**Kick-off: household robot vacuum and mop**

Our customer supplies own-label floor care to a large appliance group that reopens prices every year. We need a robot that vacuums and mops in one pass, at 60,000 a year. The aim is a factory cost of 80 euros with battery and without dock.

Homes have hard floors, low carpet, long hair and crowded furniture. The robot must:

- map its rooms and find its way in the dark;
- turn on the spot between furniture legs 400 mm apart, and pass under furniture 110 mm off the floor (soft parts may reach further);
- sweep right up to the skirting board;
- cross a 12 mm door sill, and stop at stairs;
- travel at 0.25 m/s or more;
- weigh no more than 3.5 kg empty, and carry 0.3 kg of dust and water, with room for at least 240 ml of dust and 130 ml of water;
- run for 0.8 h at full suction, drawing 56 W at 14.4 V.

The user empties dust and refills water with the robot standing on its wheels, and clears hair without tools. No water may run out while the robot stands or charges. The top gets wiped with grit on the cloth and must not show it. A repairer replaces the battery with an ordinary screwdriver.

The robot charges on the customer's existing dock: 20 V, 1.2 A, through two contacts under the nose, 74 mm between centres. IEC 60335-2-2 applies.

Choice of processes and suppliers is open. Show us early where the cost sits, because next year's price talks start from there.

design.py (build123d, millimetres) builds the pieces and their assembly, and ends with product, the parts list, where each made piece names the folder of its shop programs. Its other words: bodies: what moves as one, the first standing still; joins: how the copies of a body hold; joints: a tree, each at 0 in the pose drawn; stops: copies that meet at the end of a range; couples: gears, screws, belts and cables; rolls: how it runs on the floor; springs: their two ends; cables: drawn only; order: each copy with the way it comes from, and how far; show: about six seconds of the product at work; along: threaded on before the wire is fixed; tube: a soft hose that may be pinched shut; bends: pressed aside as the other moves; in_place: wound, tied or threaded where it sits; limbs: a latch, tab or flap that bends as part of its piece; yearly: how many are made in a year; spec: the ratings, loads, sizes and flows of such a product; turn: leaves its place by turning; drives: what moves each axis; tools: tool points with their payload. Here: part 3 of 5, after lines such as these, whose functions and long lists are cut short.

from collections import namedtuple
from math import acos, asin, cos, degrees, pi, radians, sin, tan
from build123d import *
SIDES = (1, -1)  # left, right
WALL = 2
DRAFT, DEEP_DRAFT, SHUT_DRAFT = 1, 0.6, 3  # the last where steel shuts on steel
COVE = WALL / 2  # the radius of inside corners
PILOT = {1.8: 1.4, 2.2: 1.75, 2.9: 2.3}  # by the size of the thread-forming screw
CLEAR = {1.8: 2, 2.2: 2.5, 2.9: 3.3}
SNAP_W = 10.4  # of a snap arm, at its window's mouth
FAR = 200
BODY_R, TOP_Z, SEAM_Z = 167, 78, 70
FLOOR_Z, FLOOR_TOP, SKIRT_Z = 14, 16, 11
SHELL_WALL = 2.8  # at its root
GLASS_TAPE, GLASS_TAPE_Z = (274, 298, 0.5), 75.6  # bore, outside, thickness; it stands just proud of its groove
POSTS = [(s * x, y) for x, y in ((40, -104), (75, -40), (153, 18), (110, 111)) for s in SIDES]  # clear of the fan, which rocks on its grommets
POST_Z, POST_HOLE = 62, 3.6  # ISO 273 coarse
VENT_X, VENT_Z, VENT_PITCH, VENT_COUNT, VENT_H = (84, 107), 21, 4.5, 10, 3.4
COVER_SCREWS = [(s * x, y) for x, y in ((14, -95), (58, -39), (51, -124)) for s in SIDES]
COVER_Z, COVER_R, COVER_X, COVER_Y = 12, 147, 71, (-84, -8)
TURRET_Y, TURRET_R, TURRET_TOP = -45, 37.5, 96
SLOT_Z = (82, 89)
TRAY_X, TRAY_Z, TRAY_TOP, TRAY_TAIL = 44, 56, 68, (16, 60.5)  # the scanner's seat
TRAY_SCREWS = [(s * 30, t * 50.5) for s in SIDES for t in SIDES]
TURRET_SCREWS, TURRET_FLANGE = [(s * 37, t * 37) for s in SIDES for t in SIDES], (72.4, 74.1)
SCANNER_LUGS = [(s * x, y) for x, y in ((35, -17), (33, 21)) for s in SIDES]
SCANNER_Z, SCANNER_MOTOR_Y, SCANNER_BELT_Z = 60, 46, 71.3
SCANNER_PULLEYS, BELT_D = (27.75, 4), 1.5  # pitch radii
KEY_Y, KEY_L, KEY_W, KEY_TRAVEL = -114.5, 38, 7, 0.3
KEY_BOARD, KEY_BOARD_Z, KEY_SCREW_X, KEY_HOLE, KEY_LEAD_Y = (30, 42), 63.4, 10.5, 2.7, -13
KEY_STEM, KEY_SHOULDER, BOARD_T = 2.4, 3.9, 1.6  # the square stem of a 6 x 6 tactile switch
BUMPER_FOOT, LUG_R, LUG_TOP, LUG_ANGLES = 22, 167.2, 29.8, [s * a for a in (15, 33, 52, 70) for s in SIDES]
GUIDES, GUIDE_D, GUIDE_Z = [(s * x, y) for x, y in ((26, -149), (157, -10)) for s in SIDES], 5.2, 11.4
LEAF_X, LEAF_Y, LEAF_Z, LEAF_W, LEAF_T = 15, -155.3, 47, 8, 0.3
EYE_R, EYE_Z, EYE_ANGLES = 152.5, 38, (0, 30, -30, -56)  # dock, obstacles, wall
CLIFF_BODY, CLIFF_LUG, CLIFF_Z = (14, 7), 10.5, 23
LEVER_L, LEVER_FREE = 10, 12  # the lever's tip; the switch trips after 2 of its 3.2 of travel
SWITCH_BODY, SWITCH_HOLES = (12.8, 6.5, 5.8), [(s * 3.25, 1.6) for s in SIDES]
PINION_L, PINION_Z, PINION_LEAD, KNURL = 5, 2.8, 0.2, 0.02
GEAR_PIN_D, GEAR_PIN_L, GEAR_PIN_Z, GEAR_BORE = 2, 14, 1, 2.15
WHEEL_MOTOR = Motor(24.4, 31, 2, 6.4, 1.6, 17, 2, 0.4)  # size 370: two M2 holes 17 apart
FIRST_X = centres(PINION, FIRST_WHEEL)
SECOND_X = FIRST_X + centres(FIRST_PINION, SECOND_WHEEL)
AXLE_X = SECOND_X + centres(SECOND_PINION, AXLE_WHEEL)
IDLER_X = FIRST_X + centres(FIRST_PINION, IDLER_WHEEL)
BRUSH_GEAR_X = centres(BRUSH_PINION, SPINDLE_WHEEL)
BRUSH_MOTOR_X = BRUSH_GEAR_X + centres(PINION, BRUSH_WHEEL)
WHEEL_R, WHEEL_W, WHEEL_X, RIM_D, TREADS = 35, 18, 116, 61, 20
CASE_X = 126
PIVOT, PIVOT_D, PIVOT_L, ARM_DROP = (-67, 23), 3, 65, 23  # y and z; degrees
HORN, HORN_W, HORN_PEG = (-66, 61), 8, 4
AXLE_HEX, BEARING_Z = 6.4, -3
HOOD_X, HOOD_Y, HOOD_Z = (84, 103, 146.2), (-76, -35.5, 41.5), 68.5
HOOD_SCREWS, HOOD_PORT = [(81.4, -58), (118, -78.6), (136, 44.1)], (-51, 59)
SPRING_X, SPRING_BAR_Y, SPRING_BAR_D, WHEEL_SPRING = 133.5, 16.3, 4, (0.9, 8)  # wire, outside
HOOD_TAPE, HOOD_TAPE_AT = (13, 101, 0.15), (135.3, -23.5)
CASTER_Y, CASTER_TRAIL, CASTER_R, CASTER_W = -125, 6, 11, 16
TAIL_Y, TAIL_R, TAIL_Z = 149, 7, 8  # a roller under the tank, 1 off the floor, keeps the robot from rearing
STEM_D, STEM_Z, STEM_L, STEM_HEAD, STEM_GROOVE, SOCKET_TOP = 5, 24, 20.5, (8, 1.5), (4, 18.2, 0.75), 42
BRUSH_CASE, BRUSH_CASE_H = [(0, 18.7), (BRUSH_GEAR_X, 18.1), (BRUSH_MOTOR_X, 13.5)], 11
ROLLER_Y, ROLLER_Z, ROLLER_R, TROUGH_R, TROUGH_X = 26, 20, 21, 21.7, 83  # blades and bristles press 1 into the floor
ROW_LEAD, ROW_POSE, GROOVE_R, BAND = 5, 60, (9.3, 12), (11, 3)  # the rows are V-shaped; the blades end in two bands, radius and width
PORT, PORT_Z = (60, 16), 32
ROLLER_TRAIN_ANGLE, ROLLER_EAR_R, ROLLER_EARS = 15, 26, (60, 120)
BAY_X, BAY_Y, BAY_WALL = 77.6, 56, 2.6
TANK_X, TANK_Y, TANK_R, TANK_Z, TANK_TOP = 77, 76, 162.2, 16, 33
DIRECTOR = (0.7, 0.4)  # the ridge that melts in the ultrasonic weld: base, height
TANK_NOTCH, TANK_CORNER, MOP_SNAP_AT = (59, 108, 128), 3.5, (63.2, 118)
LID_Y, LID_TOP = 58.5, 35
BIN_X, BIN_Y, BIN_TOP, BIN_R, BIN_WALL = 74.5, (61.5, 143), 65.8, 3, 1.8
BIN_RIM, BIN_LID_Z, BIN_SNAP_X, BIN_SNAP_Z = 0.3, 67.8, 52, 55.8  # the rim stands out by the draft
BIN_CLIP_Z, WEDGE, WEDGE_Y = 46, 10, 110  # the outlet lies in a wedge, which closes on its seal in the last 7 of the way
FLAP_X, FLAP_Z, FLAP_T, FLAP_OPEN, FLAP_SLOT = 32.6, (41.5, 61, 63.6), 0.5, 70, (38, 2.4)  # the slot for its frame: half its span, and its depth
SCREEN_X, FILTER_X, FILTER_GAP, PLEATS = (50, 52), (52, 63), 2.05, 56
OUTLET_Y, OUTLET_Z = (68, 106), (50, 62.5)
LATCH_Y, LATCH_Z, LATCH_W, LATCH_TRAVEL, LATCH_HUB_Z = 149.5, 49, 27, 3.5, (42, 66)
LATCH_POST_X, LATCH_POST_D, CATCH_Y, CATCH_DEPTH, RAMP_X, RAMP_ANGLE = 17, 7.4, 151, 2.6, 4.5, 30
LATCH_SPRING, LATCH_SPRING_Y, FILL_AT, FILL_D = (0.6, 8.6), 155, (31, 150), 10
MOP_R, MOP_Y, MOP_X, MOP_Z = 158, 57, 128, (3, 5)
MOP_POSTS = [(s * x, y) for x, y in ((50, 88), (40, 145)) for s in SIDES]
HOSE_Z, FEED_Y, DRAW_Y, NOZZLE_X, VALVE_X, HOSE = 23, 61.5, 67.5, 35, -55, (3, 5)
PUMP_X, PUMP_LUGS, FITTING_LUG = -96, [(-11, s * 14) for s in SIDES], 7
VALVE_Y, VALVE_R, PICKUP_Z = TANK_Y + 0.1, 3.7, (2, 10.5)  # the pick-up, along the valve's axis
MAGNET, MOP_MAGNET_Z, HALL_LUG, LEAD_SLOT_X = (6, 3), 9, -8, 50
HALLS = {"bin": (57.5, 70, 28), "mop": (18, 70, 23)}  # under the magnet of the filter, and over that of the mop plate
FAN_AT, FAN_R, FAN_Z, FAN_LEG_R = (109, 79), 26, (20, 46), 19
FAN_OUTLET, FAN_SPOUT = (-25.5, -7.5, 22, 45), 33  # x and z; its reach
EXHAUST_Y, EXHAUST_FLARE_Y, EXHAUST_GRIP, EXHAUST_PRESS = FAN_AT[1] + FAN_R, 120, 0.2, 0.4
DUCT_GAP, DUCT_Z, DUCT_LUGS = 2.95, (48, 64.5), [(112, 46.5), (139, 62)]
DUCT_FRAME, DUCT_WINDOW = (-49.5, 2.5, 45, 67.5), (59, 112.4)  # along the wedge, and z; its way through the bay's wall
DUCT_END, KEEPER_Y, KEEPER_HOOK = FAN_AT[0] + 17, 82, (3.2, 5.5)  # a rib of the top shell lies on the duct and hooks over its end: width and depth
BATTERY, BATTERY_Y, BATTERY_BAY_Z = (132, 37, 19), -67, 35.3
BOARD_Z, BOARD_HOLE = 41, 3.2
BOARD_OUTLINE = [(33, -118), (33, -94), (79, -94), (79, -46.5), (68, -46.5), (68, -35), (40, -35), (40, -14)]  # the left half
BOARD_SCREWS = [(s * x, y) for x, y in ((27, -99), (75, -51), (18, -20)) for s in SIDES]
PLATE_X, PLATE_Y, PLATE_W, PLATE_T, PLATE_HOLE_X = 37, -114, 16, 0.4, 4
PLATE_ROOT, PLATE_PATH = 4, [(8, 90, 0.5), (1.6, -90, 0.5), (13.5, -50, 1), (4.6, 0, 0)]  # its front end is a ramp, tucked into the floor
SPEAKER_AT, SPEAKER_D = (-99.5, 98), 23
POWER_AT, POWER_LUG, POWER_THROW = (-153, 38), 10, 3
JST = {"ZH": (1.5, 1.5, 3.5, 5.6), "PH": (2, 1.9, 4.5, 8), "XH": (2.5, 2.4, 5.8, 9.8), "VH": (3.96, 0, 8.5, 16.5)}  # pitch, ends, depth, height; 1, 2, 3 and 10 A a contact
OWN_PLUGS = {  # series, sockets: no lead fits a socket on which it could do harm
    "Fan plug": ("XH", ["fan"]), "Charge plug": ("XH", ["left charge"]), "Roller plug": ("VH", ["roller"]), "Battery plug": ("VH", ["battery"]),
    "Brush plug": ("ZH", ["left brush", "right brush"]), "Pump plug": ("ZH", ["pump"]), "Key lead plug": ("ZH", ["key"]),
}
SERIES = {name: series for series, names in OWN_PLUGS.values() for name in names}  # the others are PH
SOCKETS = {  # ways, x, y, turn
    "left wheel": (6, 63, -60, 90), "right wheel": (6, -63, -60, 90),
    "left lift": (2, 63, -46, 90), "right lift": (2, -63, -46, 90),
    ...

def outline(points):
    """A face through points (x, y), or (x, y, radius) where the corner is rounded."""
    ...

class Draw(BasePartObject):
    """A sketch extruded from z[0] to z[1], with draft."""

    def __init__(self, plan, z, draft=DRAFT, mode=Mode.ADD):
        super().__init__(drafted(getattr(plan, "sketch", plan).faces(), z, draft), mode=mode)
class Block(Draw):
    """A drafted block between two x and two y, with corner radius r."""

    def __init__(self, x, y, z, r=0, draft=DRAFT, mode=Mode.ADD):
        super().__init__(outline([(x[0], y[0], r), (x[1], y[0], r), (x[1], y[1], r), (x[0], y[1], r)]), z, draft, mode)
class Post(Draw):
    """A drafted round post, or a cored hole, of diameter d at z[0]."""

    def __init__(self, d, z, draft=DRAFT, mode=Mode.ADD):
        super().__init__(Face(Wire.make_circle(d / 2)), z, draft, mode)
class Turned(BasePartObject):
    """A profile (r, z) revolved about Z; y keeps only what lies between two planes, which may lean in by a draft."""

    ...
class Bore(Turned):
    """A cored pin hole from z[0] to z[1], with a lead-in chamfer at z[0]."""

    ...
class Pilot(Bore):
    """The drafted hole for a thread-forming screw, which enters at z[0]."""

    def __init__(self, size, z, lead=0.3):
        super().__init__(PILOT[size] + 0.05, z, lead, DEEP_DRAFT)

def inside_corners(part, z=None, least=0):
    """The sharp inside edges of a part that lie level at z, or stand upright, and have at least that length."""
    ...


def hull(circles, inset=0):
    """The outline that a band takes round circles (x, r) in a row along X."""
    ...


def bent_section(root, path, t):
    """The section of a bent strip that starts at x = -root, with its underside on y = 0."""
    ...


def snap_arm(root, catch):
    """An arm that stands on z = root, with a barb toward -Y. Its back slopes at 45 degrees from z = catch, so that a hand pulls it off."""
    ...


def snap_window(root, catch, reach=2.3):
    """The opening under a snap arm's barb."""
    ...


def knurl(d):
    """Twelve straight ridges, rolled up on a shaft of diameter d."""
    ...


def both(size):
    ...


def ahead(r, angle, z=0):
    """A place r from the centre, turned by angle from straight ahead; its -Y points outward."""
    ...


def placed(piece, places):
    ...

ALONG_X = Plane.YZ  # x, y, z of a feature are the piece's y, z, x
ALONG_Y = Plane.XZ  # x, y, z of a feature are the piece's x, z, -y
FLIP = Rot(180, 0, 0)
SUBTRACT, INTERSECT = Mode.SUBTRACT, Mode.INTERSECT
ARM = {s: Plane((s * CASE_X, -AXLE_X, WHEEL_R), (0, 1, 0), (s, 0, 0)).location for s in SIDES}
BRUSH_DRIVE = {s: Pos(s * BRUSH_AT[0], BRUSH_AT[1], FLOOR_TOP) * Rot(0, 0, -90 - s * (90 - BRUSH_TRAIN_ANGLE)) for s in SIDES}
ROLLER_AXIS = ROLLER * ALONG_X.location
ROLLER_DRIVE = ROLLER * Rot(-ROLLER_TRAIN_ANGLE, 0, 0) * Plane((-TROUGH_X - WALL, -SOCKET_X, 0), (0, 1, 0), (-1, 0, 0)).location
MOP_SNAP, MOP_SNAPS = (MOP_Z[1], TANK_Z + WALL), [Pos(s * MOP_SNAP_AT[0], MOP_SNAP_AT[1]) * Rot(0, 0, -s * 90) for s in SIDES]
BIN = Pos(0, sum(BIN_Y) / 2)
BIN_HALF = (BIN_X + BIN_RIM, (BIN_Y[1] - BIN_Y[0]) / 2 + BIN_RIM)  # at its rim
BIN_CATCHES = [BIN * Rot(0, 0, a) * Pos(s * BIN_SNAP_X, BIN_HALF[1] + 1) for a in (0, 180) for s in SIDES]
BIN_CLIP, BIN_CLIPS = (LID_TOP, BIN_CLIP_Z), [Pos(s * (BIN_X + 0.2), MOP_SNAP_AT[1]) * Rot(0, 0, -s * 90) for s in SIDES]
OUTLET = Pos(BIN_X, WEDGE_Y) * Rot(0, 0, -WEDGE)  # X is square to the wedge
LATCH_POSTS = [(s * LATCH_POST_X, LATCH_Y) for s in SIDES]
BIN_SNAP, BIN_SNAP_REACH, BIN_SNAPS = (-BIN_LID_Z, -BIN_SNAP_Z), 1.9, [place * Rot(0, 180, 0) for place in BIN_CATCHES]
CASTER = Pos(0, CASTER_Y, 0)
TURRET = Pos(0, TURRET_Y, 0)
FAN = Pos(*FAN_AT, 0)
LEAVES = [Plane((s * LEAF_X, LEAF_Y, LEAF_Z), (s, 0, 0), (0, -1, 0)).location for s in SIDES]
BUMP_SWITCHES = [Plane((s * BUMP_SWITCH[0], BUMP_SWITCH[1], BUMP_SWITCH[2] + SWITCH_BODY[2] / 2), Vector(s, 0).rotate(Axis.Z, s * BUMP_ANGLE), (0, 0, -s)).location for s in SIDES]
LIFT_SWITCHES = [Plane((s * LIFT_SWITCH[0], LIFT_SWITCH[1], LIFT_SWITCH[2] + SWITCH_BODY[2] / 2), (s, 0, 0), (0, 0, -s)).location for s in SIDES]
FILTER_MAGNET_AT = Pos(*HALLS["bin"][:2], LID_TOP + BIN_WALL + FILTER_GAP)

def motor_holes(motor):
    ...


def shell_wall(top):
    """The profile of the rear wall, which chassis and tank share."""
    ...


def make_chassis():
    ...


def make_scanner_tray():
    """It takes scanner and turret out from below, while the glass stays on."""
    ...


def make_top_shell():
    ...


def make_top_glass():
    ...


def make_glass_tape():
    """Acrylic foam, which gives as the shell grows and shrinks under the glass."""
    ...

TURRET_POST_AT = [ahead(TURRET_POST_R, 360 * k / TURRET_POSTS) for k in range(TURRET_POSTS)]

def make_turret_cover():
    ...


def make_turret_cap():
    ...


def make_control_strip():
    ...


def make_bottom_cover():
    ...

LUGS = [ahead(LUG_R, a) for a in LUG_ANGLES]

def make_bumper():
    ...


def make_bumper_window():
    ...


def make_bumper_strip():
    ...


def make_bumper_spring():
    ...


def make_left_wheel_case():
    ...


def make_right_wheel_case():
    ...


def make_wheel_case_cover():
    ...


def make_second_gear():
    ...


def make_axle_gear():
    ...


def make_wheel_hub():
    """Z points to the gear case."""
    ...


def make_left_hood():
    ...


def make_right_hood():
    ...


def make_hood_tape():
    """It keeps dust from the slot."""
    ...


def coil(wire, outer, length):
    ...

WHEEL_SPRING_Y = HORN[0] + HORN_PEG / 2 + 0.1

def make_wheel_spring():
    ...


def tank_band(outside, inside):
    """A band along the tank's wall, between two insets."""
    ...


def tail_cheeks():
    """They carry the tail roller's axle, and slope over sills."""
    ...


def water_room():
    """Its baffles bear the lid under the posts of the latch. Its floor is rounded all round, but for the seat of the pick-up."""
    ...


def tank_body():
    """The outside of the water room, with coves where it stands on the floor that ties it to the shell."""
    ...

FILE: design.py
def make_tank():
    with BuildPart() as tank:
        Turned(shell_wall(SEAM_Z - 0.4), y=(100, FAR))
        with BuildPart(mode=Mode.PRIVATE) as sides:
            Block(both(TANK_X + 0.2), (0, FAR), (FLOOR_Z, SEAM_Z), draft=DEEP_DRAFT)
            Block(both(TANK_X + 0.2), (0, FAR), (FLOOR_Z, 0))
        add(sides.part, mode=INTERSECT)
        Block(both(LATCH_W / 2 + 0.3), (LATCH_Y, FAR), (LATCH_Z - LATCH_TRAVEL, SEAM_Z), draft=-DRAFT, mode=SUBTRACT)
        # the water room has a rear wall of its own, clear of the shell, so that the horn reaches the whole seam
        with BuildPart(mode=Mode.PRIVATE) as floor:
            Block(both(TANK_X - 0.1), (TANK_NOTCH[1] - TANK_CORNER, FAR), (TANK_Z, TANK_Z + WALL), draft=0)
            Post(2 * BODY_R - SHELL_WALL, (TANK_Z, TANK_TOP), 0, INTERSECT)
        add(floor.part)
        fillet(inside_corners(tank.part, TANK_Z) + inside_corners(tank.part, TANK_Z + WALL), 0.9)
        add(tail_cheeks())
        fillet(inside_corners(tank.part, TANK_Z, 20), COVE)
        with BuildPart(mode=Mode.PRIVATE) as ties:
            with GridLocations(30, 0, 6, 1):
                Block(both(0.7), (TANK_NOTCH[2] + 2, FAR), (TANK_Z + WALL, TANK_TOP - 3))
            Post(2 * BODY_R - SHELL_WALL, (TANK_Z, TANK_TOP), 0, INTERSECT)
        add([tank_body(), ties.part])
        add(water_room(), mode=SUBTRACT)
        Draw(tank_band((WALL - DIRECTOR[0]) / 2, (WALL + DIRECTOR[0]) / 2), (TANK_TOP, TANK_TOP + DIRECTOR[1]), 35)  # drawn as moulded, before it melts into the lid
        with Locations(*MOP_SNAPS):
            Block(both(SNAP_W / 2 - 0.3), (-0.1, 3.5), (TANK_Z, TANK_Z + WALL), draft=0, mode=SUBTRACT)
        with Locations(ALONG_Y), Locations((VALVE_X, HOSE_Z)):
            Bore(6, (-TANK_Y, -TANK_Y - WALL - 0.5), lead=0)
    return tank.part


def spring_spigot(z):
    """A ring inside the end of the latch spring."""
    Post(LATCH_SPRING[1] - 2 * LATCH_SPRING[0] - 0.3, z)
    Post(4.6, z, -DRAFT, SUBTRACT)


def make_tank_lid():
    """Flat over the whole seam, for the horn."""
    post_top = LATCH_HUB_Z[1]
    with BuildPart() as lid:
        with BuildSketch() as plan:
            with Locations((0, LID_Y)):
                RectangleRounded(2 * TANK_X - 0.4, FAR, 3, align=(Align.CENTER, Align.MIN))
            Circle(TANK_R, mode=INTERSECT)
        Draw(plan, (TANK_TOP, LID_TOP), 0)
        Draw(tank_band(WALL - 0.05, WALL + 0.95), (TANK_TOP, TANK_TOP - 1.2), 0)
        # the kerbs that locate the bin, and the two clips that hold it
        with BuildSketch() as kerb:
            with Locations(BIN):
                add(outline(bin_corners(-1.7)))
                add(outline(bin_corners(-0.25)), mode=SUBTRACT)
            with Locations((0, TANK_Y - 3)):
                Rectangle(FAR, FAR, align=(Align.CENTER, Align.MIN), mode=SUBTRACT)
            with Locations((0, BIN_Y[1] + 1)), GridLocations(2 * (BIN_SNAP_X - 4), 0, 2, 1):
                Rectangle(14, 1.5)
        Draw(kerb, (LID_TOP, LID_TOP + 3), 0)
        add(placed(snap_window(*BIN_CLIP), BIN_CLIPS), mode=SUBTRACT)
        add(placed(snap_arm(*BIN_CLIP), BIN_CLIPS))
        # the keeper of the pick-up, and the posts and spring seat of the latch
        with Locations((VALVE_X, VALVE_Y + PICKUP_Z[1] + 1)):
            Block(both(3), both(0.75), (TANK_TOP, HOSE_Z + 1))
        with Locations(*LATCH_POSTS):
            Post(LATCH_POST_D, (LID_TOP, post_top), 0.55)
            Pilot(2.9, (post_top, post_top - 12))
            Post(3.4, (TANK_TOP, post_top - 13.5), DEEP_DRAFT, SUBTRACT)
        with Locations((0, LATCH_SPRING_Y)):
            spring_spigot((LID_TOP, LID_TOP + 3))
        with Locations(FILL_AT):
            Bore(FILL_D, (LID_TOP, TANK_TOP))
    return lid.part


def make_fill_plug():
    r = FILL_D / 2
    with BuildPart() as plug:
        Turned([(0, 1.5), (r + 1.5, 1.5, 0.5), (r + 1.5, 0), (r + 0.3, 0), (r + 0.3, -WALL), (r + 0.65, -WALL - 0.5), (r - 0.3, -4), (r - 1.6, -4), (r - 1.8, -0.5), (0, -0.5)])
        Block(both(3), both(0.8), (1.5, 7))
        with Locations((0, 2)):
            Bore(1.3, (1.5, -0.5), lead=0)  # lets air in
    return plug.part


def make_latch():
    """A scoop for a fingertip, which presses its floor and pulls on its lip. It slides on two long posts, and its ramps lie over their line."""
    floor, rear, catch, tip = LATCH_Z + WALL, BODY_R - 1.3, CATCH_Y - 0.3, SEAM_Z + CATCH_DEPTH
    toe = catch - 0.6 - (CATCH_DEPTH + 0.9) / tan(radians(RAMP_ANGLE))
    with BuildPart() as latch:
        Block(both(LATCH_W / 2), (toe, rear), (LATCH_Z, floor), 1.5, draft=0)
        Block(both(LATCH_W / 2 - 1), (rear - 1.6, rear), (floor, floor + 3), draft=0)
        with GridLocations(LATCH_W - 2, 0, 2, 1):
            Block(both(1), (LATCH_Y, rear - 0.5), (floor, LATCH_HUB_Z[1] - 1), draft=DEEP_DRAFT)
        Block(both(LATCH_POST_X), (catch - 2.2, catch + 0.2), (LATCH_Z, LATCH_HUB_Z[1] - 1), draft=DEEP_DRAFT)
        with BuildPart(mode=Mode.PRIVATE) as hook:
            Block(both(8), (catch - 2.2, catch + 0.2), (LATCH_Z, tip), draft=DEEP_DRAFT)
            with GridLocations(2 * RAMP_X, 0, 2, 1):
                Block(both(1), (toe, catch - 1), (LATCH_Z, tip), draft=DEEP_DRAFT)
            split(bisect_by=Plane((0, catch - 0.6, tip), z_dir=Vector(0, 0, -1).rotate(Axis.X, RAMP_ANGLE)))
        add(hook.part)
        in_scoop = lambda edge: edge.center().Y > catch and abs(edge.center().X) < LATCH_W / 2 - 1.5
        fillet(inside_corners(latch.part).filter_by(in_scoop) + inside_corners(latch.part, least=15), 1.2)
        fillet(inside_corners(latch.part, floor).filter_by(in_scoop), COVE)
        with Locations((0, LATCH_SPRING_Y)):
            spring_spigot((LATCH_Z, LATCH_Z - 3))
        with Locations(*LATCH_POSTS):
            for z in LATCH_HUB_Z:
                Post(LATCH_POST_D + 3.2, (LATCH_Z, z), 0.55)
            Bore(LATCH_POST_D + 0.2, LATCH_HUB_Z, 0.4, 0.55)
    return latch.part


def make_latch_spring():
    return coil(*LATCH_SPRING, LATCH_Z - LID_TOP)


def bin_corners(inset=0):
    """The bin's plan about its middle, with the wedge on its left side."""
    x, half, r = BIN_X - inset, (BIN_Y[1] - BIN_Y[0]) / 2 - inset, BIN_R - inset
    kink = WEDGE_Y - sum(BIN_Y) / 2 + inset * tan(radians(WEDGE / 2))
    return [(-x, -half, r), (x - (kink + half) * tan(radians(WEDGE)), -half, r), (x, kink, 0), (x, half, r), (-x, half, r)]


def bin_body(inset=0):
    with BuildPart() as body, Locations(BIN):
        Draw(outline(bin_corners(inset)), (LID_TOP + inset, BIN_TOP), -DEEP_DRAFT)
    return body.part


def bin_room():
    """Its floor is rounded all round, but for the seats of the cassette and of the flap's legs."""
    floor = LID_TOP + BIN_WALL
    with BuildPart() as room:
        add(bin_body(BIN_WALL))
        fillet(room.faces().sort_by(Axis.Z)[0].edges(), BIN_WALL / 2)
        Block((SCREEN_X[0] - 1.1, FILTER_X[1] + 1.1), both(FAR), (floor, floor + WALL), draft=0)
        for s in SIDES:
            Block((s * (FLAP_X + 0.5), s * (FLAP_SLOT[0] + 0.8)), (0, sum(BIN_Y) / 2), (floor, floor + WALL), draft=0)
        add(bin_body(BIN_WALL), mode=INTERSECT)
    return room.part


def flap_slots(grow=0):
    """The room of the flap's two legs, against the bin's front wall."""
    (span, depth), wall = FLAP_SLOT, BIN_Y[0] + BIN_WALL
    with BuildPart() as slots:
        for s in SIDES:
            Block((s * (FLAP_X + 1), s * (span + grow)), (wall - 1, wall + depth + grow), (LID_TOP + BIN_WALL, FLAP_Z[2]), draft=-0.55)
    return slots.part


def make_bin():
    with BuildPart() as dust_bin:
        add(bin_body())
        with Locations(*BIN_CATCHES):  # pads for the lid's barbs, each between two cheeks
            Block(both(5.8), (-1.6, -0.1), (BIN_TOP, BIN_SNAP_Z), draft=0.55)
            for s in SIDES:
                Block((s * 5.3, s * 6.7), (-1.6, 1), (BIN_TOP, BIN_TOP - 3))
        add(bin_room(), mode=SUBTRACT)
        for x in (SCREEN_X[0] - 1.1, FILTER_X[1] + 1.1):  # guides of screen and filter
            for y in ((BIN_Y[0] + 1, BIN_Y[0] + 6), (BIN_Y[1] - 6, BIN_Y[1] - 1)):
                Block((x - 0.95, x + 0.95), y, (LID_TOP + 1, BIN_TOP - 10), draft=0.55)
        with BuildPart(mode=Mode.PRIVATE) as guides:  # of the flap
            for s in SIDES:
                Block((s * (FLAP_SLOT[0] - 3), s * (FLAP_SLOT[0] + 1.6)), (BIN_Y[0] + 1, BIN_Y[0] + BIN_WALL + FLAP_SLOT[1] + 1.6), (LID_TOP + 1, FLAP_Z[1] - 2), draft=0.55)
            add(flap_slots(), mode=SUBTRACT)
        add(guides.part)
        slot_sides = (FLAP_SLOT[0], SCREEN_X[0], FILTER_X[1])  # these stay square
        fillet(inside_corners(dust_bin.part, least=15).filter_by(lambda edge: min(abs(abs(edge.center().X) - x) for x in slot_sides) > 1), BIN_WALL / 2)
        with Locations(*BIN_CLIPS):  # grooves for the clips of the tank, each with a pad behind it
            Block(both(7), (-3, -1), (LID_TOP + 1, BIN_CLIP_Z + 5.5), draft=0.55)
            Block(both(SNAP_W / 2), (-1.1, 1), (BIN_CLIP_Z, BIN_CLIP_Z + 4), draft=0, mode=SUBTRACT)
        fillet(inside_corners(dust_bin.part, LID_TOP + BIN_WALL, 13.7), BIN_WALL / 2)
        with Locations(ALONG_Y), Locations((0, ROLLER_Z + PORT_Z)):
            Block(both(PORT[0] / 2), both(PORT[1] / 2), (-BIN_Y[0] + 1, -BIN_Y[0] - 2.5), 2, mode=SUBTRACT)
        with Locations(ALONG_X):
            Block(OUTLET_Y, OUTLET_Z, (BIN_X + 1, FILTER_X[1] + 1), 2, mode=SUBTRACT)
    return dust_bin.part


def make_bin_flap():
    """A leaf that hangs from a frame and covers the inlet. Suction bends it open; dirt presses it shut."""
    low, root, top = FLAP_Z
    wall = BIN_Y[0] + BIN_WALL
    with BuildPart() as flap:
        Block(both(FLAP_X), (wall - 1, wall + 1), (low, root), draft=0)
        add(bin_body(BIN_WALL + FLAP_T), mode=SUBTRACT)
        Block(both(FLAP_X + 2), (wall - 1, wall + FLAP_SLOT[1]), (root, top), draft=0)
        add(flap_slots(0.15))
        add(bin_body(BIN_WALL), mode=INTERSECT)
    return flap.part


def seal_opening(inset=0):
    """The corners of the opening in the lid's seal; the seal covers the rim, the screen and the filter."""
    left, right, half = -BIN_HALF[0] + 3.2 + inset, SCREEN_X[0] - 0.5 - inset, BIN_HALF[1] - 3.2 - inset
    return [(x, y, 2.2 - inset) for x, y in ((left, -half), (right, -half), (right, half), (left, half))]


def make_bin_lid():
    plate, rib = (BIN_LID_Z, BIN_LID_Z + BIN_WALL), (BIN_LID_Z, BIN_LID_Z - 4)
    with BuildPart() as lid:
        with Locations(BIN):
            Draw(outline(bin_corners(-BIN_RIM)), plate, 0)
            Draw(outline(seal_opening(0.4)), rib)
            Draw(outline(seal_opening(1.6)), rib, -DRAFT, SUBTRACT)
        with Locations(*BIN_CATCHES):
            Block(both(8), (-3, 1.7), plate, 1, draft=0)
        add(placed(snap_window(*BIN_SNAP, BIN_SNAP_REACH), BIN_SNAPS), mode=SUBTRACT)
        add(placed(snap_arm(*BIN_SNAP), BIN_SNAPS))
    return lid.part


def make_lid_seal():
    with BuildPart() as seal:
        Draw(outline(bin_corners(-BIN_RIM)), (0, FOAM_T), 0)
        Draw(outline(seal_opening()), (0, FOAM_T), 0, SUBTRACT)
    return seal.part


def across_bin(gap):
    """Width and height of what stands across the bin, so far off its walls and floor."""
    return (BIN_Y[0] + BIN_WALL + gap, BIN_Y[1] - BIN_WALL - gap), (LID_TOP + BIN_WALL + gap, BIN_TOP)


def filter_frame(x, gap):
    """A frame with a window."""
    y, z = across_bin(gap)
    with Locations(ALONG_X):
        Block(y, z, x, draft=0)
        Block((y[0] + 3, y[1] - 3), (z[0] + 2, z[1] - 2), x, draft=0, mode=SUBTRACT)
    return y, z


def make_filter():
    with BuildPart() as cassette:
        y, z = filter_frame(FILTER_X, FILTER_GAP)
        folds = [(FILTER_X[k % 2] + (1 if k % 2 == 0 else -2), y[0] + 2 + (y[1] - y[0] - 4) * k / PLEATS) for k in range(PLEATS + 1)]
        Draw(outline([*folds, *[(px + 1, py) for px, py in folds[::-1]]]), (z[0] + 1, z[1] - 1), 0)
        Block(FILTER_X, (y[0], HALLS["bin"][1] + MAGNET[0] / 2 + 1), (z[0], z[0] + MAGNET[1] + 1), draft=0)
        with Locations(FILTER_MAGNET_AT):
            Bore(MAGNET[0], (0, MAGNET[1]), lead=0)
    return cassette.part


def make_filter_band():
    """The cassette's foam edge, squeezed by a third against walls and floor."""
    with BuildPart() as band, Locations(ALONG_X):
        Block(*across_bin(FILTER_GAP - FOAM_T), FILTER_X, draft=0)
        Block(*across_bin(FILTER_GAP), FILTER_X, draft=0, mode=SUBTRACT)
    return band.part


def make_mesh_screen():
    with BuildPart() as screen:
        y, z = filter_frame(SCREEN_X, 0.1)
        with Locations((sum(SCREEN_X) / 2, sum(y) / 2)), GridLocations(0, 4, 1, 17):
            Block(both(0.3), both(0.4), (z[0] + 1, z[1] - 1), draft=0)
    return screen.part


def mop_plan(grow):
    with BuildSketch() as plan:
        with Locations((0, MOP_Y - grow)):
            Rectangle(2 * (MOP_X + grow), FAR, align=(Align.CENTER, Align.MIN))
        Circle(MOP_R + grow, mode=INTERSECT)
        fillet(plan.vertices(), 12)
        with Locations((0, TAIL_Y - 18 + grow)):  # round the tail roller
            RectangleRounded(CASTER_W + 10 - 2 * grow, FAR, 4, align=(Align.CENTER, Align.MIN), mode=SUBTRACT)
    return plan.sketch


def make_mop_plate():
    top = MOP_Z[1]
    with BuildPart() as plate:
        with BuildSketch() as plan:
            add(mop_plan(0))
            with Locations(*[(s * NOZZLE_X, FEED_Y + 2) for s in SIDES]):
                RectangleRounded(24, 8, 3, mode=SUBTRACT)
        Draw(plan, MOP_Z, 0)
        with Locations(*MOP_POSTS):
            Post(8, (top, TANK_Z))
            Post(5, (top, TANK_Z), -DRAFT, SUBTRACT)
        add(placed(snap_window(*MOP_SNAP), MOP_SNAPS), mode=SUBTRACT)
        add(placed(snap_arm(*MOP_SNAP), MOP_SNAPS))
        for y, reach in ((74, 118), (97, 108), (128, 80)):
            Block(both(reach), (y - 0.6, y + 0.6), (top, top + 2.5))
        with Locations(HALLS["mop"][:2]):  # the cup of its magnet
            Post(MAGNET[0] + 2.6, (top, MOP_MAGNET_Z + MAGNET[1]))
            Bore(MAGNET[0] + 0.1, (MOP_MAGNET_Z + MAGNET[1], MOP_MAGNET_Z))
            Post(MAGNET[0] - 1, (MOP_Z[0], MOP_MAGNET_Z - 1.5), mode=SUBTRACT)
    return plate.part


def make_mop_cloth():
    """Drawn as the robot presses it on the floor; its pile is 1.5 thicker when free."""
    with BuildPart() as cloth:
        extrude(mop_plan(1), MOP_Z[0])
    return cloth.part


def hose(length):
    with BuildPart() as tube:
        Post(HOSE[1], (0, length), 0)
        Bore(HOSE[0], (0, length), lead=0)
    return tube.part


def barb(length):
    Turned([(0, 0), (1.6, 0), (1.6, length - 3), (1.85, length - 3), (1.3, length), (0, length)])


def waterway(length):
    Bore(1.8, (-0.9, length), lead=0)


def fitting_lug():
    Block((0, FITTING_LUG + 2.5), both(2.4), (0, WALL), 1, draft=0)
    with Locations((FITTING_LUG, 0)):
        Bore(CLEAR[2.2], (WALL, 0), lead=0)


def fitting(ways):
    """A barbed elbow or tee whose branch goes through the floor as a nozzle."""
    arms = [Rot(0, 0, a) * ALONG_X.location for a in ways]
    with BuildPart() as nozzle:
        Turned([(0, 2.5), (2.5, 2.5), (2.5, -3), (1.8, -4), (1.8, SKIRT_Z + 1 - HOSE_Z), (1.2, SKIRT_Z - HOSE_Z), (0, SKIRT_Z - HOSE_Z)])
        with Locations(Rot(0, 0, 90)):
            fitting_lug()
        with Locations(*arms):
            barb(10)
            waterway(10)
        Bore(1.5, (0, SKIRT_Z - HOSE_Z), lead=0)
    return nozzle.part


def make_tank_coupling():
    to_pump, to_tank, nose = Rot(0, 0, 180) * ALONG_X.location, Rot(-90, 0, 0), 16.5
    with BuildPart() as elbow:
        Block(both(3), both(3), both(3), draft=0)
        fitting_lug()
        with Locations(to_tank):
            Turned([(0, 0), (1.6, 0), (1.6, nose - 1), (1.2, nose), (0, nose)])
        with Locations(to_pump):
            barb(10)
            waterway(10)
        with Locations(to_tank):
            waterway(nose)
    return elbow.part


def make_tank_valve():
    """A cross-slit valve, drawn open round the coupling's nose; its lips shut when the tank is drawn off."""
    with BuildPart() as valve:
        Turned([(2.3, -1.1), (4, -1.1), (4, 0.1), (3.15, 0.1), (3.15, WALL - 0.1), (VALVE_R, WALL - 0.1), (VALVE_R, 4), (2, 6), (1.45, 6), (1.45, 0.3)])
    return valve.part


def pickup_room():
    with BuildPart() as room:
        Post(2 * VALVE_R - 0.4, (PICKUP_Z[0], PICKUP_Z[1] - 1.1))
    return room.part


def make_pickup():
    """A cap over the valve, which draws from just above the tank's floor; +Y is down."""
    floor = HOSE_Z - TANK_Z - WALL
    with BuildPart() as cap:
        Post(2 * VALVE_R + 1.8, PICKUP_Z)
        Block(both(7), (floor - 1.4, floor - 0.2), (PICKUP_Z[0], PICKUP_Z[0] + 3))  # a foot against turning
        add(pickup_room(), mode=SUBTRACT)
        Block(both(2), (floor - 2, floor + 1), (PICKUP_Z[1], PICKUP_Z[1] - 4), mode=SUBTRACT)
    return cap.part


def make_pump():
    with BuildPart() as pump:
        Block((-22, 0), both(10), (-6, 14), 2, draft=0)
        Block((-14, -8), both(17), (0, WALL), 2, draft=0)
        with Locations(ALONG_X):
            with Locations((0, 4)):
                Post(18, (-44, -22), 0)
            with Locations(*[(s * (DRAW_Y - FEED_Y) / 2, 0) for s in SIDES]):
                barb(8)
                waterway(8)
        with Locations(*PUMP_LUGS):
            Bore(CLEAR[2.2], (WALL, 0), lead=0)
    return pump.part


# ---------------------------------------------------------------- fan and ducts
def make_fan():
    x0, x1, z0, z1 = FAN_OUTLET
    with BuildPart() as fan:
        Turned([(0, FAN_Z[0]), (FAN_R, FAN_Z[0], 2), (FAN_R, FAN_Z[1], 2), (0, FAN_Z[1])])
        Block((x0, x1), (0, FAN_SPOUT), (z0, z1), draft=0)
        with Locations(*[ahead(FAN_LEG_R, a) for a in (0, 120, 240)]):
            Post(8, (FLOOR_TOP + 1.5, FAN_Z[0]), 0)
            Post(5, (FLOOR_Z - 1.5, FLOOR_TOP + 1.5), 0)
            Bore(PILOT[2.9], (FLOOR_Z - 1.5, FAN_Z[0] + 2.5), lead=0)
        Turned([(1.55, FAN_Z[0] + 2), (1.55, 33), (12, 33), (12, z0 + 1.5), (FAN_R - 1.5, z0 + 1.5), (FAN_R - 1.5, FAN_Z[1] - 1.5), (13, FAN_Z[1] - 1.5), (13, FAN_Z[1]), (0, FAN_Z[1]), (0, FAN_Z[0] + 2)], mode=SUBTRACT)
        Block((x0 + 1.5, x1 - 1.5), (12, FAN_SPOUT), (z0 + 1.5, z1 - 1.5), draft=0, mode=SUBTRACT)
    return fan.part


def make_impeller():
    with BuildPart() as impeller:
        Turned([(0, FAN_Z[0] + 2.2), (1.5, FAN_Z[0] + 2.2), (1.5, 33.2), (4, 33.2), (4, 34), (23, 34), (23, 35), (5, 35.5), (0, 39)])
        Turned([(12, 43), (23, 41), (23, 42), (12, 44)])
        with PolarLocations(0, 9):
            Draw(outline([(12.5, 0), (17, 4), (20, 10.5), (19.3, 10.8), (16.4, 4.5), (12.2, 0.7)]), (34.5, 41.8), 0)
    return impeller.part


def make_fan_grommet():
    with BuildPart() as grommet:
        Turned([(2.5, -1.5), (5, -1.5, 0.6), (5, 0), (3.6, 0), (3.6, WALL), (5, WALL), (5, WALL + 1.5, 0.6), (2.5, WALL + 1.5)])
    return grommet.part


DUCT_FACE = Plane(OUTLET * ALONG_X.location).offset(DUCT_GAP)


def duct_plan(inset):
    front, back = OUTLET_Y[0] - 3.7 + inset, OUTLET_Y[1] + 3 - inset
    return outline([(FILTER_X[1], front), (DUCT_END - inset, front + 0.7, 12 - inset), (DUCT_END - inset, 92 - inset, 10 - inset), (BAY_X, back), (FILTER_X[1], back + 0.3)])


def duct_room():
    with BuildPart() as room:
        Draw(duct_plan(WALL), DUCT_Z, 0)
        with Locations(ALONG_X):
            Block((0, FAR), (DUCT_Z[0] + 1.5, DUCT_Z[1] - 1.5), (FILTER_X[1], FAN_AT[0] + 20), draft=DEEP_DRAFT, mode=INTERSECT)
        fillet(room.edges().filter_by(lambda edge: edge.center().X > FILTER_X[1] + 1 and abs((edge % 0.5).Z) < 0.5), COVE)
    return room.part


def make_fan_duct():
    y0, y1, z0, z1 = DUCT_FRAME
    with BuildPart() as duct:
        Draw(duct_plan(0), DUCT_Z, DEEP_DRAFT)
        with Locations(OUTLET):
            for z in (z0, z1):
                Block((DUCT_GAP - 1, DUCT_GAP + WALL), (y0, y1), (DUCT_Z[0], z), draft=DEEP_DRAFT)
        split(bisect_by=DUCT_FACE)
        with BuildSketch() as lugs:
            for lug in DUCT_LUGS:
                SlotCenterPoint(Vector(lug) * 0.6 + Vector(FAN_AT) * 0.4, lug, 8)
                with Locations(lug):
                    Circle(CLEAR[2.9] / 2, mode=SUBTRACT)
        Draw(lugs, (DUCT_Z[0], DUCT_Z[0] + WALL), 0)
        add(duct_room(), mode=SUBTRACT)
        with Locations(FAN):
            Bore(24, (DUCT_Z[0], DUCT_Z[0] + 3), lead=0)
    return duct.part


def exhaust_body(grow, lag=0):
    """From the fan's spout, it flares over the whole grille; lag moves the flare back, for the inside."""
    x0, x1, z0, z1 = FAN_OUTLET
    spout = (FAN_AT[0] + x0, FAN_AT[0] + x1, z0, z1)
    grille = (VENT_X[0] - 0.5, VENT_X[1] + 1, VENT_Z - 2, VENT_Z + VENT_PITCH * (VENT_COUNT - 1) + 2)
    stations = ((EXHAUST_Y, spout, 0), (FAN_AT[1] + FAN_SPOUT + 0.5 + lag, spout, 0.08), (EXHAUST_FLARE_Y + lag, grille, 0), (150, grille, 0.35))
    with BuildPart() as body:
        for y, (left, right, low, high), more in stations:
            with BuildSketch(ALONG_Y.offset(-y)), Locations((left - grow - more, low - grow - more)):
                Rectangle(right - left + 2 * (grow + more), high - low + 2 * (grow + more), align=Align.MIN)
        loft(ruled=True)
    return body.part


def exhaust_reach():
    """The inside of the rear wall, grown by what the boot is pressed."""
    with BuildPart() as reach:
        Post(2 * (BODY_R - SHELL_WALL + EXHAUST_PRESS - (FLOOR_Z + FAR) * tan(radians(0.55))), both(FAR), -0.55)
    return reach.part


def make_exhaust_duct():
    """A soft boot, which seals on the wall and carries no noise to it."""
    with BuildPart() as duct:
        add(exhaust_body(1.3))
        add(exhaust_body(-EXHAUST_GRIP, 1.1), mode=SUBTRACT)
        add(exhaust_reach(), mode=INTERSECT)
    return duct.part


INLET_SEAL, FOAM_T = (24, 34), 3
BIN_SEAL, BIN_SEAL_T = (OUTLET_Y[1] - OUTLET_Y[0] + 0.5, OUTLET_Z[1] - OUTLET_Z[0], 4), 4  # its opening and its border
BIN_SEAL_AT = OUTLET * Pos(DUCT_GAP - BIN_SEAL_T, (sum(OUTLET_Y) / 2 - WEDGE_Y) / cos(radians(WEDGE)), sum(OUTLET_Z) / 2) * ALONG_X.location
BATTERY_PAD = (20, 30)


def make_inlet_seal():
    with BuildPart() as seal:
        Post(INLET_SEAL[1], (0, FOAM_T), 0)
        Bore(INLET_SEAL[0], (0, FOAM_T), lead=0)
    return seal.part


def make_bin_seal():
    wide, high, border = BIN_SEAL
    with BuildPart() as seal:
        with BuildSketch():
            RectangleRounded(wide + 2 * border, high + 2 * border, 2)
            RectangleRounded(wide, high, 2, mode=SUBTRACT)
        extrude(amount=BIN_SEAL_T)
    return seal.part


def make_battery_pad():
    with BuildPart() as pad:
        Block(both(BATTERY_PAD[0] / 2), both(BATTERY_PAD[1] / 2), (0, FOAM_T), 2, draft=0)
    return pad.part


# ---------------------------------------------------------------- electrics
def make_main_board():
    with BuildPart() as board:
        with BuildSketch():
            add(outline([(x, y, 1.5) for x, y in [*BOARD_OUTLINE, *[(-x, y) for x, y in BOARD_OUTLINE[::-1]]]]))
            with Locations(*BOARD_SCREWS):
                Circle(BOARD_HOLE / 2, mode=SUBTRACT)
            for ways, x, y, _ in (SOCKETS["battery"], SOCKETS["roller"]):  # for the thick pins
                with Locations((x, y)), GridLocations(0, JST["VH"][0], 1, ways):
                    Circle(0.85, mode=SUBTRACT)
        extrude(amount=BOARD_T)
    return board.part


def make_key_board():
    with BuildPart() as board:
        with BuildSketch():
            RectangleRounded(*KEY_BOARD, 1.5)
            with GridLocations(2 * KEY_SCREW_X, 0, 2, 1):
                Circle(KEY_HOLE / 2, mode=SUBTRACT)
        extrude(amount=BOARD_T)
    return board.part


def make_charging_plate():
    with BuildPart() as plate:
        with Locations(ALONG_Y):
            Draw(bent_section(PLATE_ROOT, PLATE_PATH, PLATE_T), both(PLATE_W / 2), 0)
        with GridLocations(0, 2 * PLATE_HOLE_X, 1, 2):
            Bore(CLEAR[2.2], (0, PLATE_T), lead=0)
    return plate.part


def make_battery():
    with BuildPart() as pack:
        with Locations(ALONG_X):
            Block(both(BATTERY[1] / 2), (0, BATTERY[2]), both(BATTERY[0] / 2), 6, draft=0)
    return pack.part


def make_key_plug():
    """A JST SH side-entry socket with its plug in it."""
    with BuildPart() as socket:
        Block((-6, -1.7), both(4), (0, 2.9), draft=0)
        Block((-1.7, 0), both(3.5), (0.1, 2.9), draft=0)
    return socket.part


def plug(ways, series="PH"):
    """A JST socket with its plug in it."""
    pitch, ends, depth, height = JST[series]
    half = (ways * pitch + ends) / 2
    with BuildPart() as socket:
        Block(both(half), both(depth / 2), (0, height - 2), draft=0)
        Block(both(half - 0.5), both(depth / 2 - 0.55), (height - 2, height), draft=0)
        Block(both(half - 1.6), (-depth / 2, 0.55 - depth / 2), (2, height - 2), draft=0, mode=SUBTRACT)
    return socket.part


def motor_can(motor):
    """Z = 0 is the face; the shaft points along +Z."""
    d, length = motor.d, motor.length
    with BuildPart() as can:
        Turned([(0, motor.boss_h), (motor.boss / 2, motor.boss_h), (motor.boss / 2, 0), (d / 2, 0, 1), (d / 2, -length + 3), (d / 2 - 0.4, -length + 3), (d / 2 - 0.4, -length), (3.2, -length), (3.2, -length - 1.2), (0, -length - 1.2)])
        with Locations(*motor_holes(motor)):
            Bore(motor.screw, (0, -3.5), lead=0)
        with Locations(*[(s * (d / 2 - 4), 0) for s in SIDES]):
            Block(both(0.25), both(1), (-length, -length - 2.5), draft=0)
        Bore(motor.shaft + 0.04, (motor.boss_h, -length - 1.2), lead=0)
    return can.part


def motor_shaft(motor, encoder=False):
    """Knurled for the pinion. Its rear end stands out, and takes the force of the press past the motor's bearings."""
    r, tip, rear = motor.shaft / 2, PINION_Z + PINION_L, -motor.length - (6 if encoder else 1.7)
    with BuildPart() as shaft:
        Turned([(0, rear), (r, rear), (r, PINION_Z), (r - KNURL - 0.01, PINION_Z), (r - KNURL - 0.01, tip - 0.3), (r - 0.2, tip), (0, tip)])
        Draw(knurl(motor.shaft), (PINION_Z, tip - 1), 0)
        if encoder:
            Post(13, (rear + 0.5, rear + 3), 0)
    return shaft.part


def make_wheel_motor():
    d, length = WHEEL_MOTOR.d, WHEEL_MOTOR.length
    with BuildPart() as motor:
        add(motor_can(WHEEL_MOTOR))
        Post(d - 1.4, (-length - 1.2, -length - 2.4), 0)  # the encoder's board
        Bore(3, (-length - 1.2, -length - 2.4), lead=0)
        with Locations(*[(0, s * 9) for s in SIDES]):
            Block(both(2), both(1), (-length - 2.4, -length - 5), draft=0)  # Hall sensors
    return motor.part


def make_scanner_base():
    with BuildPart() as base:
        with Locations(Rot(0, 0, 90)):
            Draw(hull([(0, 33), (SCANNER_MOTOR_Y, 13.5)]), (SCANNER_Z, SCANNER_Z + 9), 0)
        with BuildSketch() as lugs:
            for lug in SCANNER_LUGS:
                SlotCenterPoint(Vector(lug) * 0.85, lug, 7)
            with Locations(*SCANNER_LUGS):
                Circle(CLEAR[2.2] / 2, mode=SUBTRACT)
        Draw(lugs, (SCANNER_Z + 3, SCANNER_Z + 5), 0)
        Post(25, (SCANNER_Z + 9, SCANNER_Z + 16), 0)  # carries the head's bearing
        Block(both(22), (-20, 24), (SCANNER_Z - 2.5, SCANNER_Z), 3, draft=0)  # its board
        Block((30, 35), both(4.5), (SCANNER_Z + 2.5, SCANNER_Z + 7.5), draft=0)  # its socket
        with Locations((0, SCANNER_MOTOR_Y)):
            Post(24.4, (SCANNER_Z - 8, SCANNER_Z), 0)
            Bore(2.04, (SCANNER_Z + 9, SCANNER_Z), lead=0)
    return base.part


def pulley_rim(pitch):
    z, r = SCANNER_BELT_Z, pitch - BELT_D / 2
    return [(r + 1.2, z - 2), (r + 1.2, z - 1.4), (r, z - 0.8), (r, z + 0.8), (r + 1.2, z + 1.4)]


def make_scanner_head():
    z = SCANNER_BELT_Z
    with BuildPart() as head:
        Turned([(12.55, z - 2), *pulley_rim(SCANNER_PULLEYS[0]), (29, z + 2), (29, TURRET_TOP - 3, 1.5), (0, TURRET_TOP - 3), (0, SCANNER_Z + 16.1), (12.55, SCANNER_Z + 16.1)])
        with Locations(ALONG_Y):
            for x, d in ((-11, 5), (10, 6.5)):  # laser and lens
                with Locations((x, sum(SLOT_Z) / 2)):
                    Bore(d, (30, 22), lead=0)
    return head.part


def make_scanner_pulley():
    z = SCANNER_BELT_Z
    with BuildPart() as pulley:
        Turned([(0, SCANNER_Z + 0.1), (1, SCANNER_Z + 0.1), (1, z - 2), *pulley_rim(SCANNER_PULLEYS[1]), (SCANNER_PULLEYS[1] + 0.45, z + 2), (0, z + 2)])
    return pulley.part


def make_scanner_belt():
    path = hull([(0, SCANNER_PULLEYS[0]), (SCANNER_MOTOR_Y, SCANNER_PULLEYS[1])]).outer_wire()
    with BuildPart() as belt:
        with BuildSketch(Plane(path @ 0, z_dir=path % 0)):
            Circle(BELT_D / 2)
        sweep(path=path)
    return belt.part


def make_microswitch():
    """Its button stands just under the lever."""
    length, depth, thick = SWITCH_BODY
    with BuildPart() as switch:
        Block(both(length / 2), (0, depth), both(thick / 2), draft=0)
        with GridLocations(5.1, 0, 3, 1):
            Block(both(0.45), (-3, 0), both(0.2), draft=0)
        Block((-2.6, -1.4), (depth, 8), both(1.4), draft=0)
        with Locations(*SWITCH_HOLES):
            Bore(CLEAR[1.8], both(thick / 2), lead=0)
    return switch.part


def make_switch_lever():
    with BuildPart() as lever:
        Draw(outline([(-6, SWITCH_BODY[1]), (-5.85, SWITCH_BODY[1]), (-5.85, 7.09), (LEVER_L, LEVER_FREE - 0.15), (LEVER_L, LEVER_FREE), (-6, 7.2)]), both(2), 0)
    return lever.part

def make_cliff_sensor():
    wide, deep = CLIFF_BODY
    with BuildPart() as sensor:
        Block(both(wide / 2), both(deep / 2), (FLOOR_Z, CLIFF_Z + 3), 0.8, draft=0)
        Block(both(CLIFF_LUG + 2.5), both(2.5), (CLIFF_Z, CLIFF_Z + WALL), 2, draft=0)
        with GridLocations(2 * CLIFF_LUG, 0, 2, 1):
            Bore(CLEAR[2.2], (CLIFF_Z + WALL, CLIFF_Z), lead=0)
        with GridLocations(6.5, 0, 2, 1):
            Bore(4, (FLOOR_Z, FLOOR_Z + 1.5))
    return sensor.part


def make_hall_sensor():
    with BuildPart() as sensor:
        Block(both(4.5), both(3.5), (-2, 4), 0.8, draft=0)
        Block((HALL_LUG - 2.5, 0), both(2.5), (0, WALL), 2, draft=0)
        with Locations((HALL_LUG, 0)):
            Bore(CLEAR[2.2], (WALL, 0), lead=0)
    return sensor.part


def make_infrared_eye():
    with BuildPart() as eye:
        Block(both(6), (-9, -2.7), (EYE_Z - 5, EYE_Z + 4), 0.8, draft=0)
        Block(both(2.5), (-4, 2.4), (EYE_Z, EYE_Z + WALL), 1, draft=0)
        Bore(CLEAR[2.2], (EYE_Z + WALL, EYE_Z), lead=0)
        with Locations(ALONG_Y), Locations(*[(s * 3, EYE_Z - 0.5) for s in SIDES]):
            Turned([(0, 9), (2, 9), (1.4, 9.8), (0, 10)])
    return eye.part


def make_speaker():
    with BuildPart() as speaker:
        Turned([(0, 1.6), (SPEAKER_D / 2 - 2, 0.6), (SPEAKER_D / 2 - 2, 0), (SPEAKER_D / 2, 0), (SPEAKER_D / 2, 3), (6.5, 4), (6.5, 6), (0, 6)])
    return speaker.part


def make_power_switch():
    with BuildPart() as switch:
        Block(both(3.5), both(7), (FLOOR_TOP, CLIFF_Z + 1), draft=0)
        Block(both(2.5), both(POWER_LUG + 2.5), (CLIFF_Z, CLIFF_Z + WALL), 1, draft=0)
        Block(both(2.1), both(2.05 + POWER_THROW / 2), (FLOOR_TOP, FLOOR_TOP + 4), draft=0, mode=SUBTRACT)
        with GridLocations(0, 2 * POWER_LUG, 1, 2):
            Bore(CLEAR[2.2], (CLIFF_Z + WALL, CLIFF_Z), lead=0)
    return switch.part


def make_power_slider():
    with BuildPart() as slider:
        Block(both(2), both(2), (SKIRT_Z, FLOOR_TOP + 3.95), 0.5, draft=0)
    return slider.part


def make_key_switch():
    with BuildPart() as switch:
        Block(both(3), both(3), (0, 3.5), draft=0)
        Block(both(1.5), both(1.5), (3.5, 3), draft=0, mode=SUBTRACT)
        Block(both(1.75), both(1.75), (3, 2 - KEY_TRAVEL), draft=0, mode=SUBTRACT)
    return switch.part


def make_key_plunger():
    with BuildPart() as plunger:
        Block(both(1.7), both(1.7), (2, 3), draft=0)
        Block(both(1.45), both(1.45), (3, KEY_SHOULDER), draft=0)
        Block(both(KEY_STEM / 2), both(KEY_STEM / 2), (KEY_SHOULDER, 7.3), draft=0)
    return plunger.part


# ---------------------------------------------------------------- standard parts
def pan_screw(d, length, head=None, thread_forming=True):
    """The head bears on z = 0, and the shank points to -z."""
    r, rise = (head or 1.9 * d) / 2, 0.82 * d
    tip = [(0.1 * d, -length), (d / 2, -length + 0.8 * d)] if thread_forming else [(d / 2 - 0.25, -length), (d / 2, -length + 0.25)]
    flange = [(r, 0.7), (0.95 * d, 0.7)] if head else []
    with BuildPart() as screw:
        Turned([(0, -length), *tip, (d / 2, 0), (r, 0), *flange, (0.95 * d, 0.58 * rise), (0.62 * d, rise), (0, rise)])
        with PolarLocations(0, 2, angular_range=180):
            Block(both(0.5 * d), both(0.11 * d), (rise, 0.35 * rise), draft=8, mode=SUBTRACT)
    return screw.part


def dowel(d, length):
    with BuildPart() as pin:
        Cylinder(d / 2, length, align=(Align.CENTER, Align.CENTER, Align.MIN))
        chamfer(pin.edges().filter_by(GeomType.CIRCLE), d / 10)
    return pin.part


def magnet(d, height):
    with BuildPart() as disc:
        Cylinder(d / 2, height, align=(Align.CENTER, Align.CENTER, Align.MIN))
        chamfer(disc.edges().filter_by(GeomType.CIRCLE), 0.15)
    return disc.part


def ring(bore, outside, width):
    with BuildPart() as race:
        Post(outside, (0, width), 0)
        Bore(bore, (0, width), lead=0)
    return race.part


def outer_race(inner, outside, width):
    land = outside / 2 - (outside - inner) / 5
    with BuildPart() as race:
        Turned([(inner / 2 + 0.05, 0.3), (land, 0.3), (land, 0), (outside / 2, 0), (outside / 2, width), (land, width), (land, width - 0.3), (inner / 2 + 0.05, width - 0.3)])
    return race.part


def make_e_clip():
    with BuildPart() as clip:
        add(ring(STEM_GROOVE[0], 9, 0.7))
        Block((0, 5), both(1.67), (0, 0.7), draft=0, mode=SUBTRACT)
    return clip.part


# ---------------------------------------------------------------- the robot
BOARD_TOP = BOARD_Z + BOARD_T
KEY_BOARD_AT = Pos(0, KEY_Y, KEY_BOARD_Z)
SWITCHES = [*BUMP_SWITCHES, *LIFT_SWITCHES]
BRUSH_MOTORS = [BRUSH_DRIVE[s] * Pos(BRUSH_MOTOR_X, 0, BRUSH_CASE_H + WALL) * FLIP for s in SIDES]
MOTORS = [*ARM.values(), *BRUSH_MOTORS]  # those that share a face
GEAR_PINS = [*[p * Pos(x, 0, GEAR_PIN_Z) for p in ARM.values() for x in (FIRST_X, SECOND_X)], *[p * Pos(BRUSH_GEAR_X, 0) for p in BRUSH_DRIVE.values()],
             *[ROLLER_DRIVE * Pos(x, 0, GEAR_PIN_Z) for x in (FIRST_X, IDLER_X)]]
WHEELS = [ARM[s] * Pos(AXLE_X, 0, WHEEL_X - CASE_X) for s in SIDES]
ROLLER_CORE = ROLLER_AXIS * Rot(0, 0, -ROLLER_TRAIN_ANGLE)
ROLLER_ROWS = ROLLER_CORE * Rot(0, 0, ROW_POSE)
TAIL_AXLE = Pos(0, TAIL_Y, TAIL_Z) * ALONG_X.location
CASTER_AXLE = CASTER * Pos(0, CASTER_TRAIL, CASTER_R) * ALONG_X.location
TO_REAR = Rot(-90, 0, 0)
HOSE_ENDS = {"Suction hose": (PUMP_X + 0.5, VALVE_X - 3.5), "Feed hose": (PUMP_X + 0.5, -NOZZLE_X - 3), "Nozzle hose": (-NOZZLE_X + 3, NOZZLE_X - 3)}
PLUG_WAYS = (2, 3, 4, 6)
PLUGGED = {ways: [name for name, socket in SOCKETS.items() if socket[0] == ways and name not in SERIES] for ways in PLUG_WAYS}


def from_above(places, z):
    return [Pos(x, y, z) for x, y in places]


def from_below(places, z):
    return [Pos(x, y, z) * FLIP for x, y in places]


def socket_at(name):
    _, x, y, turn = SOCKETS[name]
    return Pos(x, y, BOARD_Z) * Rot(0, 0, turn) * (FLIP if name == "battery" else Pos(0, 0, BOARD_T))


def on_board(ways):
    return [socket_at(name) for name in PLUGGED[ways]]


def own_plugs(piece):
    series, names = OWN_PLUGS[piece]
    return placed(plug(SOCKETS[names[0]][0], series), [socket_at(name) for name in names])


def laid_hose(name, y):
    start, end = HOSE_ENDS[name]
    return Pos(start, y, HOSE_Z) * ALONG_X.location * hose(end - start)


if __name__ == "__main__":
    screw = {size: pan_screw(*size) for size in ((1.8, 9.5), (2.2, 6.5), (2.2, 8), (2.2, 9.5), (2.2, 13), (2.9, 8), (2.9, 9.5))}
    washer_screw = pan_screw(2.9, 8, head=10)
    assembly = Compound(children=[
        make_chassis(),  # Chassis-1
        make_top_shell(),  # Top shell-1
        Pos(0, 0, GLASS_TAPE_Z + GLASS_TAPE[2]) * make_top_glass(),  # Top glass-1
        Pos(0, 0, GLASS_TAPE_Z) * make_glass_tape(),  # Glass tape-1
        make_bottom_cover(),  # Bottom cover-1
        *placed(screw[2.9, 9.5], from_below(POSTS, POST_Z - WALL)),  # Shell screw
        *placed(screw[2.9, 9.5], from_below(COVER_SCREWS, COVER_Z)),  # Cover screw

        make_scanner_tray(),  # Scanner tray-1
        *placed(screw[2.9, 8], [TURRET * p for p in from_below(TRAY_SCREWS, TRAY_TOP - WALL)]),  # Tray screw
        TURRET * make_turret_cover(),  # Turret cover-1
        TURRET * make_turret_cap(),  # Turret cap-1
        *placed(screw[2.2, 8], [TURRET * p for p in from_above(TURRET_SCREWS, TURRET_FLANGE[0])]),  # Turret screw
        *placed(screw[2.2, 13], [TURRET * p * Pos(0, 0, SLOT_Z[0] - 1.5) * FLIP for p in TURRET_POST_AT]),  # Cap screw
        TURRET * make_scanner_base(),  # Scanner base-1
        TURRET * make_scanner_head(),  # Scanner head-1
        TURRET * Pos(0, SCANNER_MOTOR_Y) * make_scanner_pulley(),  # Scanner pulley-1
        TURRET * Pos(0, 0, SCANNER_BELT_Z) * Rot(0, 0, 90) * make_scanner_belt(),  # Scanner belt-1
        *placed(screw[2.2, 8], [TURRET * p for p in from_above(SCANNER_LUGS, SCANNER_Z + 5)]),  # Scanner screw

        Pos(0, KEY_Y) * make_control_strip(),  # Control strip-1
        KEY_BOARD_AT * make_key_board(),  # Key board-1
        KEY_BOARD_AT * Pos(0, 0, BOARD_T) * make_key_switch(),  # Key switch-1
        KEY_BOARD_AT * Pos(0, 0, BOARD_T) * make_key_plunger(),  # Key plunger-1
        KEY_BOARD_AT * Pos(KEY_BOARD[0] / 2, KEY_LEAD_Y, BOARD_T) * make_key_plug(),  # Key plug-1
        *placed(screw[2.2, 8], from_below([(s * KEY_SCREW_X, KEY_Y) for s in SIDES], KEY_BOARD_Z)),  # Key board screw

        make_bumper(),  # Bumper-1
        make_bumper_window(),  # Bumper window-1
        make_bumper_strip(),  # Bumper strip-1
        *placed(screw[2.2, 8], [p * Pos(0, 0, BUMPER_FOOT - WALL) * FLIP for p in LUGS]),  # Strip screw
        *placed(washer_screw, from_below(GUIDES, GUIDE_Z)),  # Guide screw
        *placed(make_bumper_spring(), LEAVES),  # Bumper spring
        *placed(screw[2.2, 6.5], [p * Pos(0, 0, LEAF_T) for p in LEAVES]),  # Spring screw

        make_left_hood(),  # Left hood-1
        make_right_hood(),  # Right hood-1
        *placed(screw[2.9, 9.5], from_below([(s * x, y) for s in SIDES for x, y in HOOD_SCREWS], FLOOR_Z)),  # Hood screw
        *placed(dowel(PIVOT_D, PIVOT_L), [Pos(s * (HOOD_X[0] + HOOD_X[2]) / 2 - PIVOT_L / 2, *PIVOT) * ALONG_X.location for s in SIDES]),  # Pivot pin
        *placed(make_wheel_spring(), [Pos(s * SPRING_X, WHEEL_SPRING_Y, HORN[1]) * TO_REAR for s in SIDES]),  # Wheel spring
        *placed(make_hood_tape(), [Pos(s * HOOD_TAPE_AT[0], HOOD_TAPE_AT[1], HOOD_Z) for s in SIDES]),  # Hood tape
        ARM[1] * make_left_wheel_case(),  # Left wheel case-1
        ARM[-1] * make_right_wheel_case(),  # Right wheel case-1
        *placed(make_wheel_case_cover(), ARM.values()),  # Wheel case cover
        *placed(make_wheel_motor(), ARM.values()),  # Wheel motor
        *placed(motor_shaft(WHEEL_MOTOR, encoder=True), ARM.values()),  # Wheel motor shaft
        *placed(make_second_gear(), [p * Pos(SECOND_X, 0) for p in ARM.values()]),  # Second gear
        *placed(make_axle_gear(), [p * Pos(AXLE_X, 0) for p in ARM.values()]),  # Axle gear
        *placed(ring(8, 10.6, 5), [p * Pos(AXLE_X, 0, BEARING_Z) for p in ARM.values()]),  # Wheel bearing inner
        *placed(outer_race(10.6, 16, 5), [p * Pos(AXLE_X, 0, BEARING_Z) for p in ARM.values()]),  # Wheel bearing outer
        *placed(make_wheel_hub(), WHEELS),  # Wheel hub
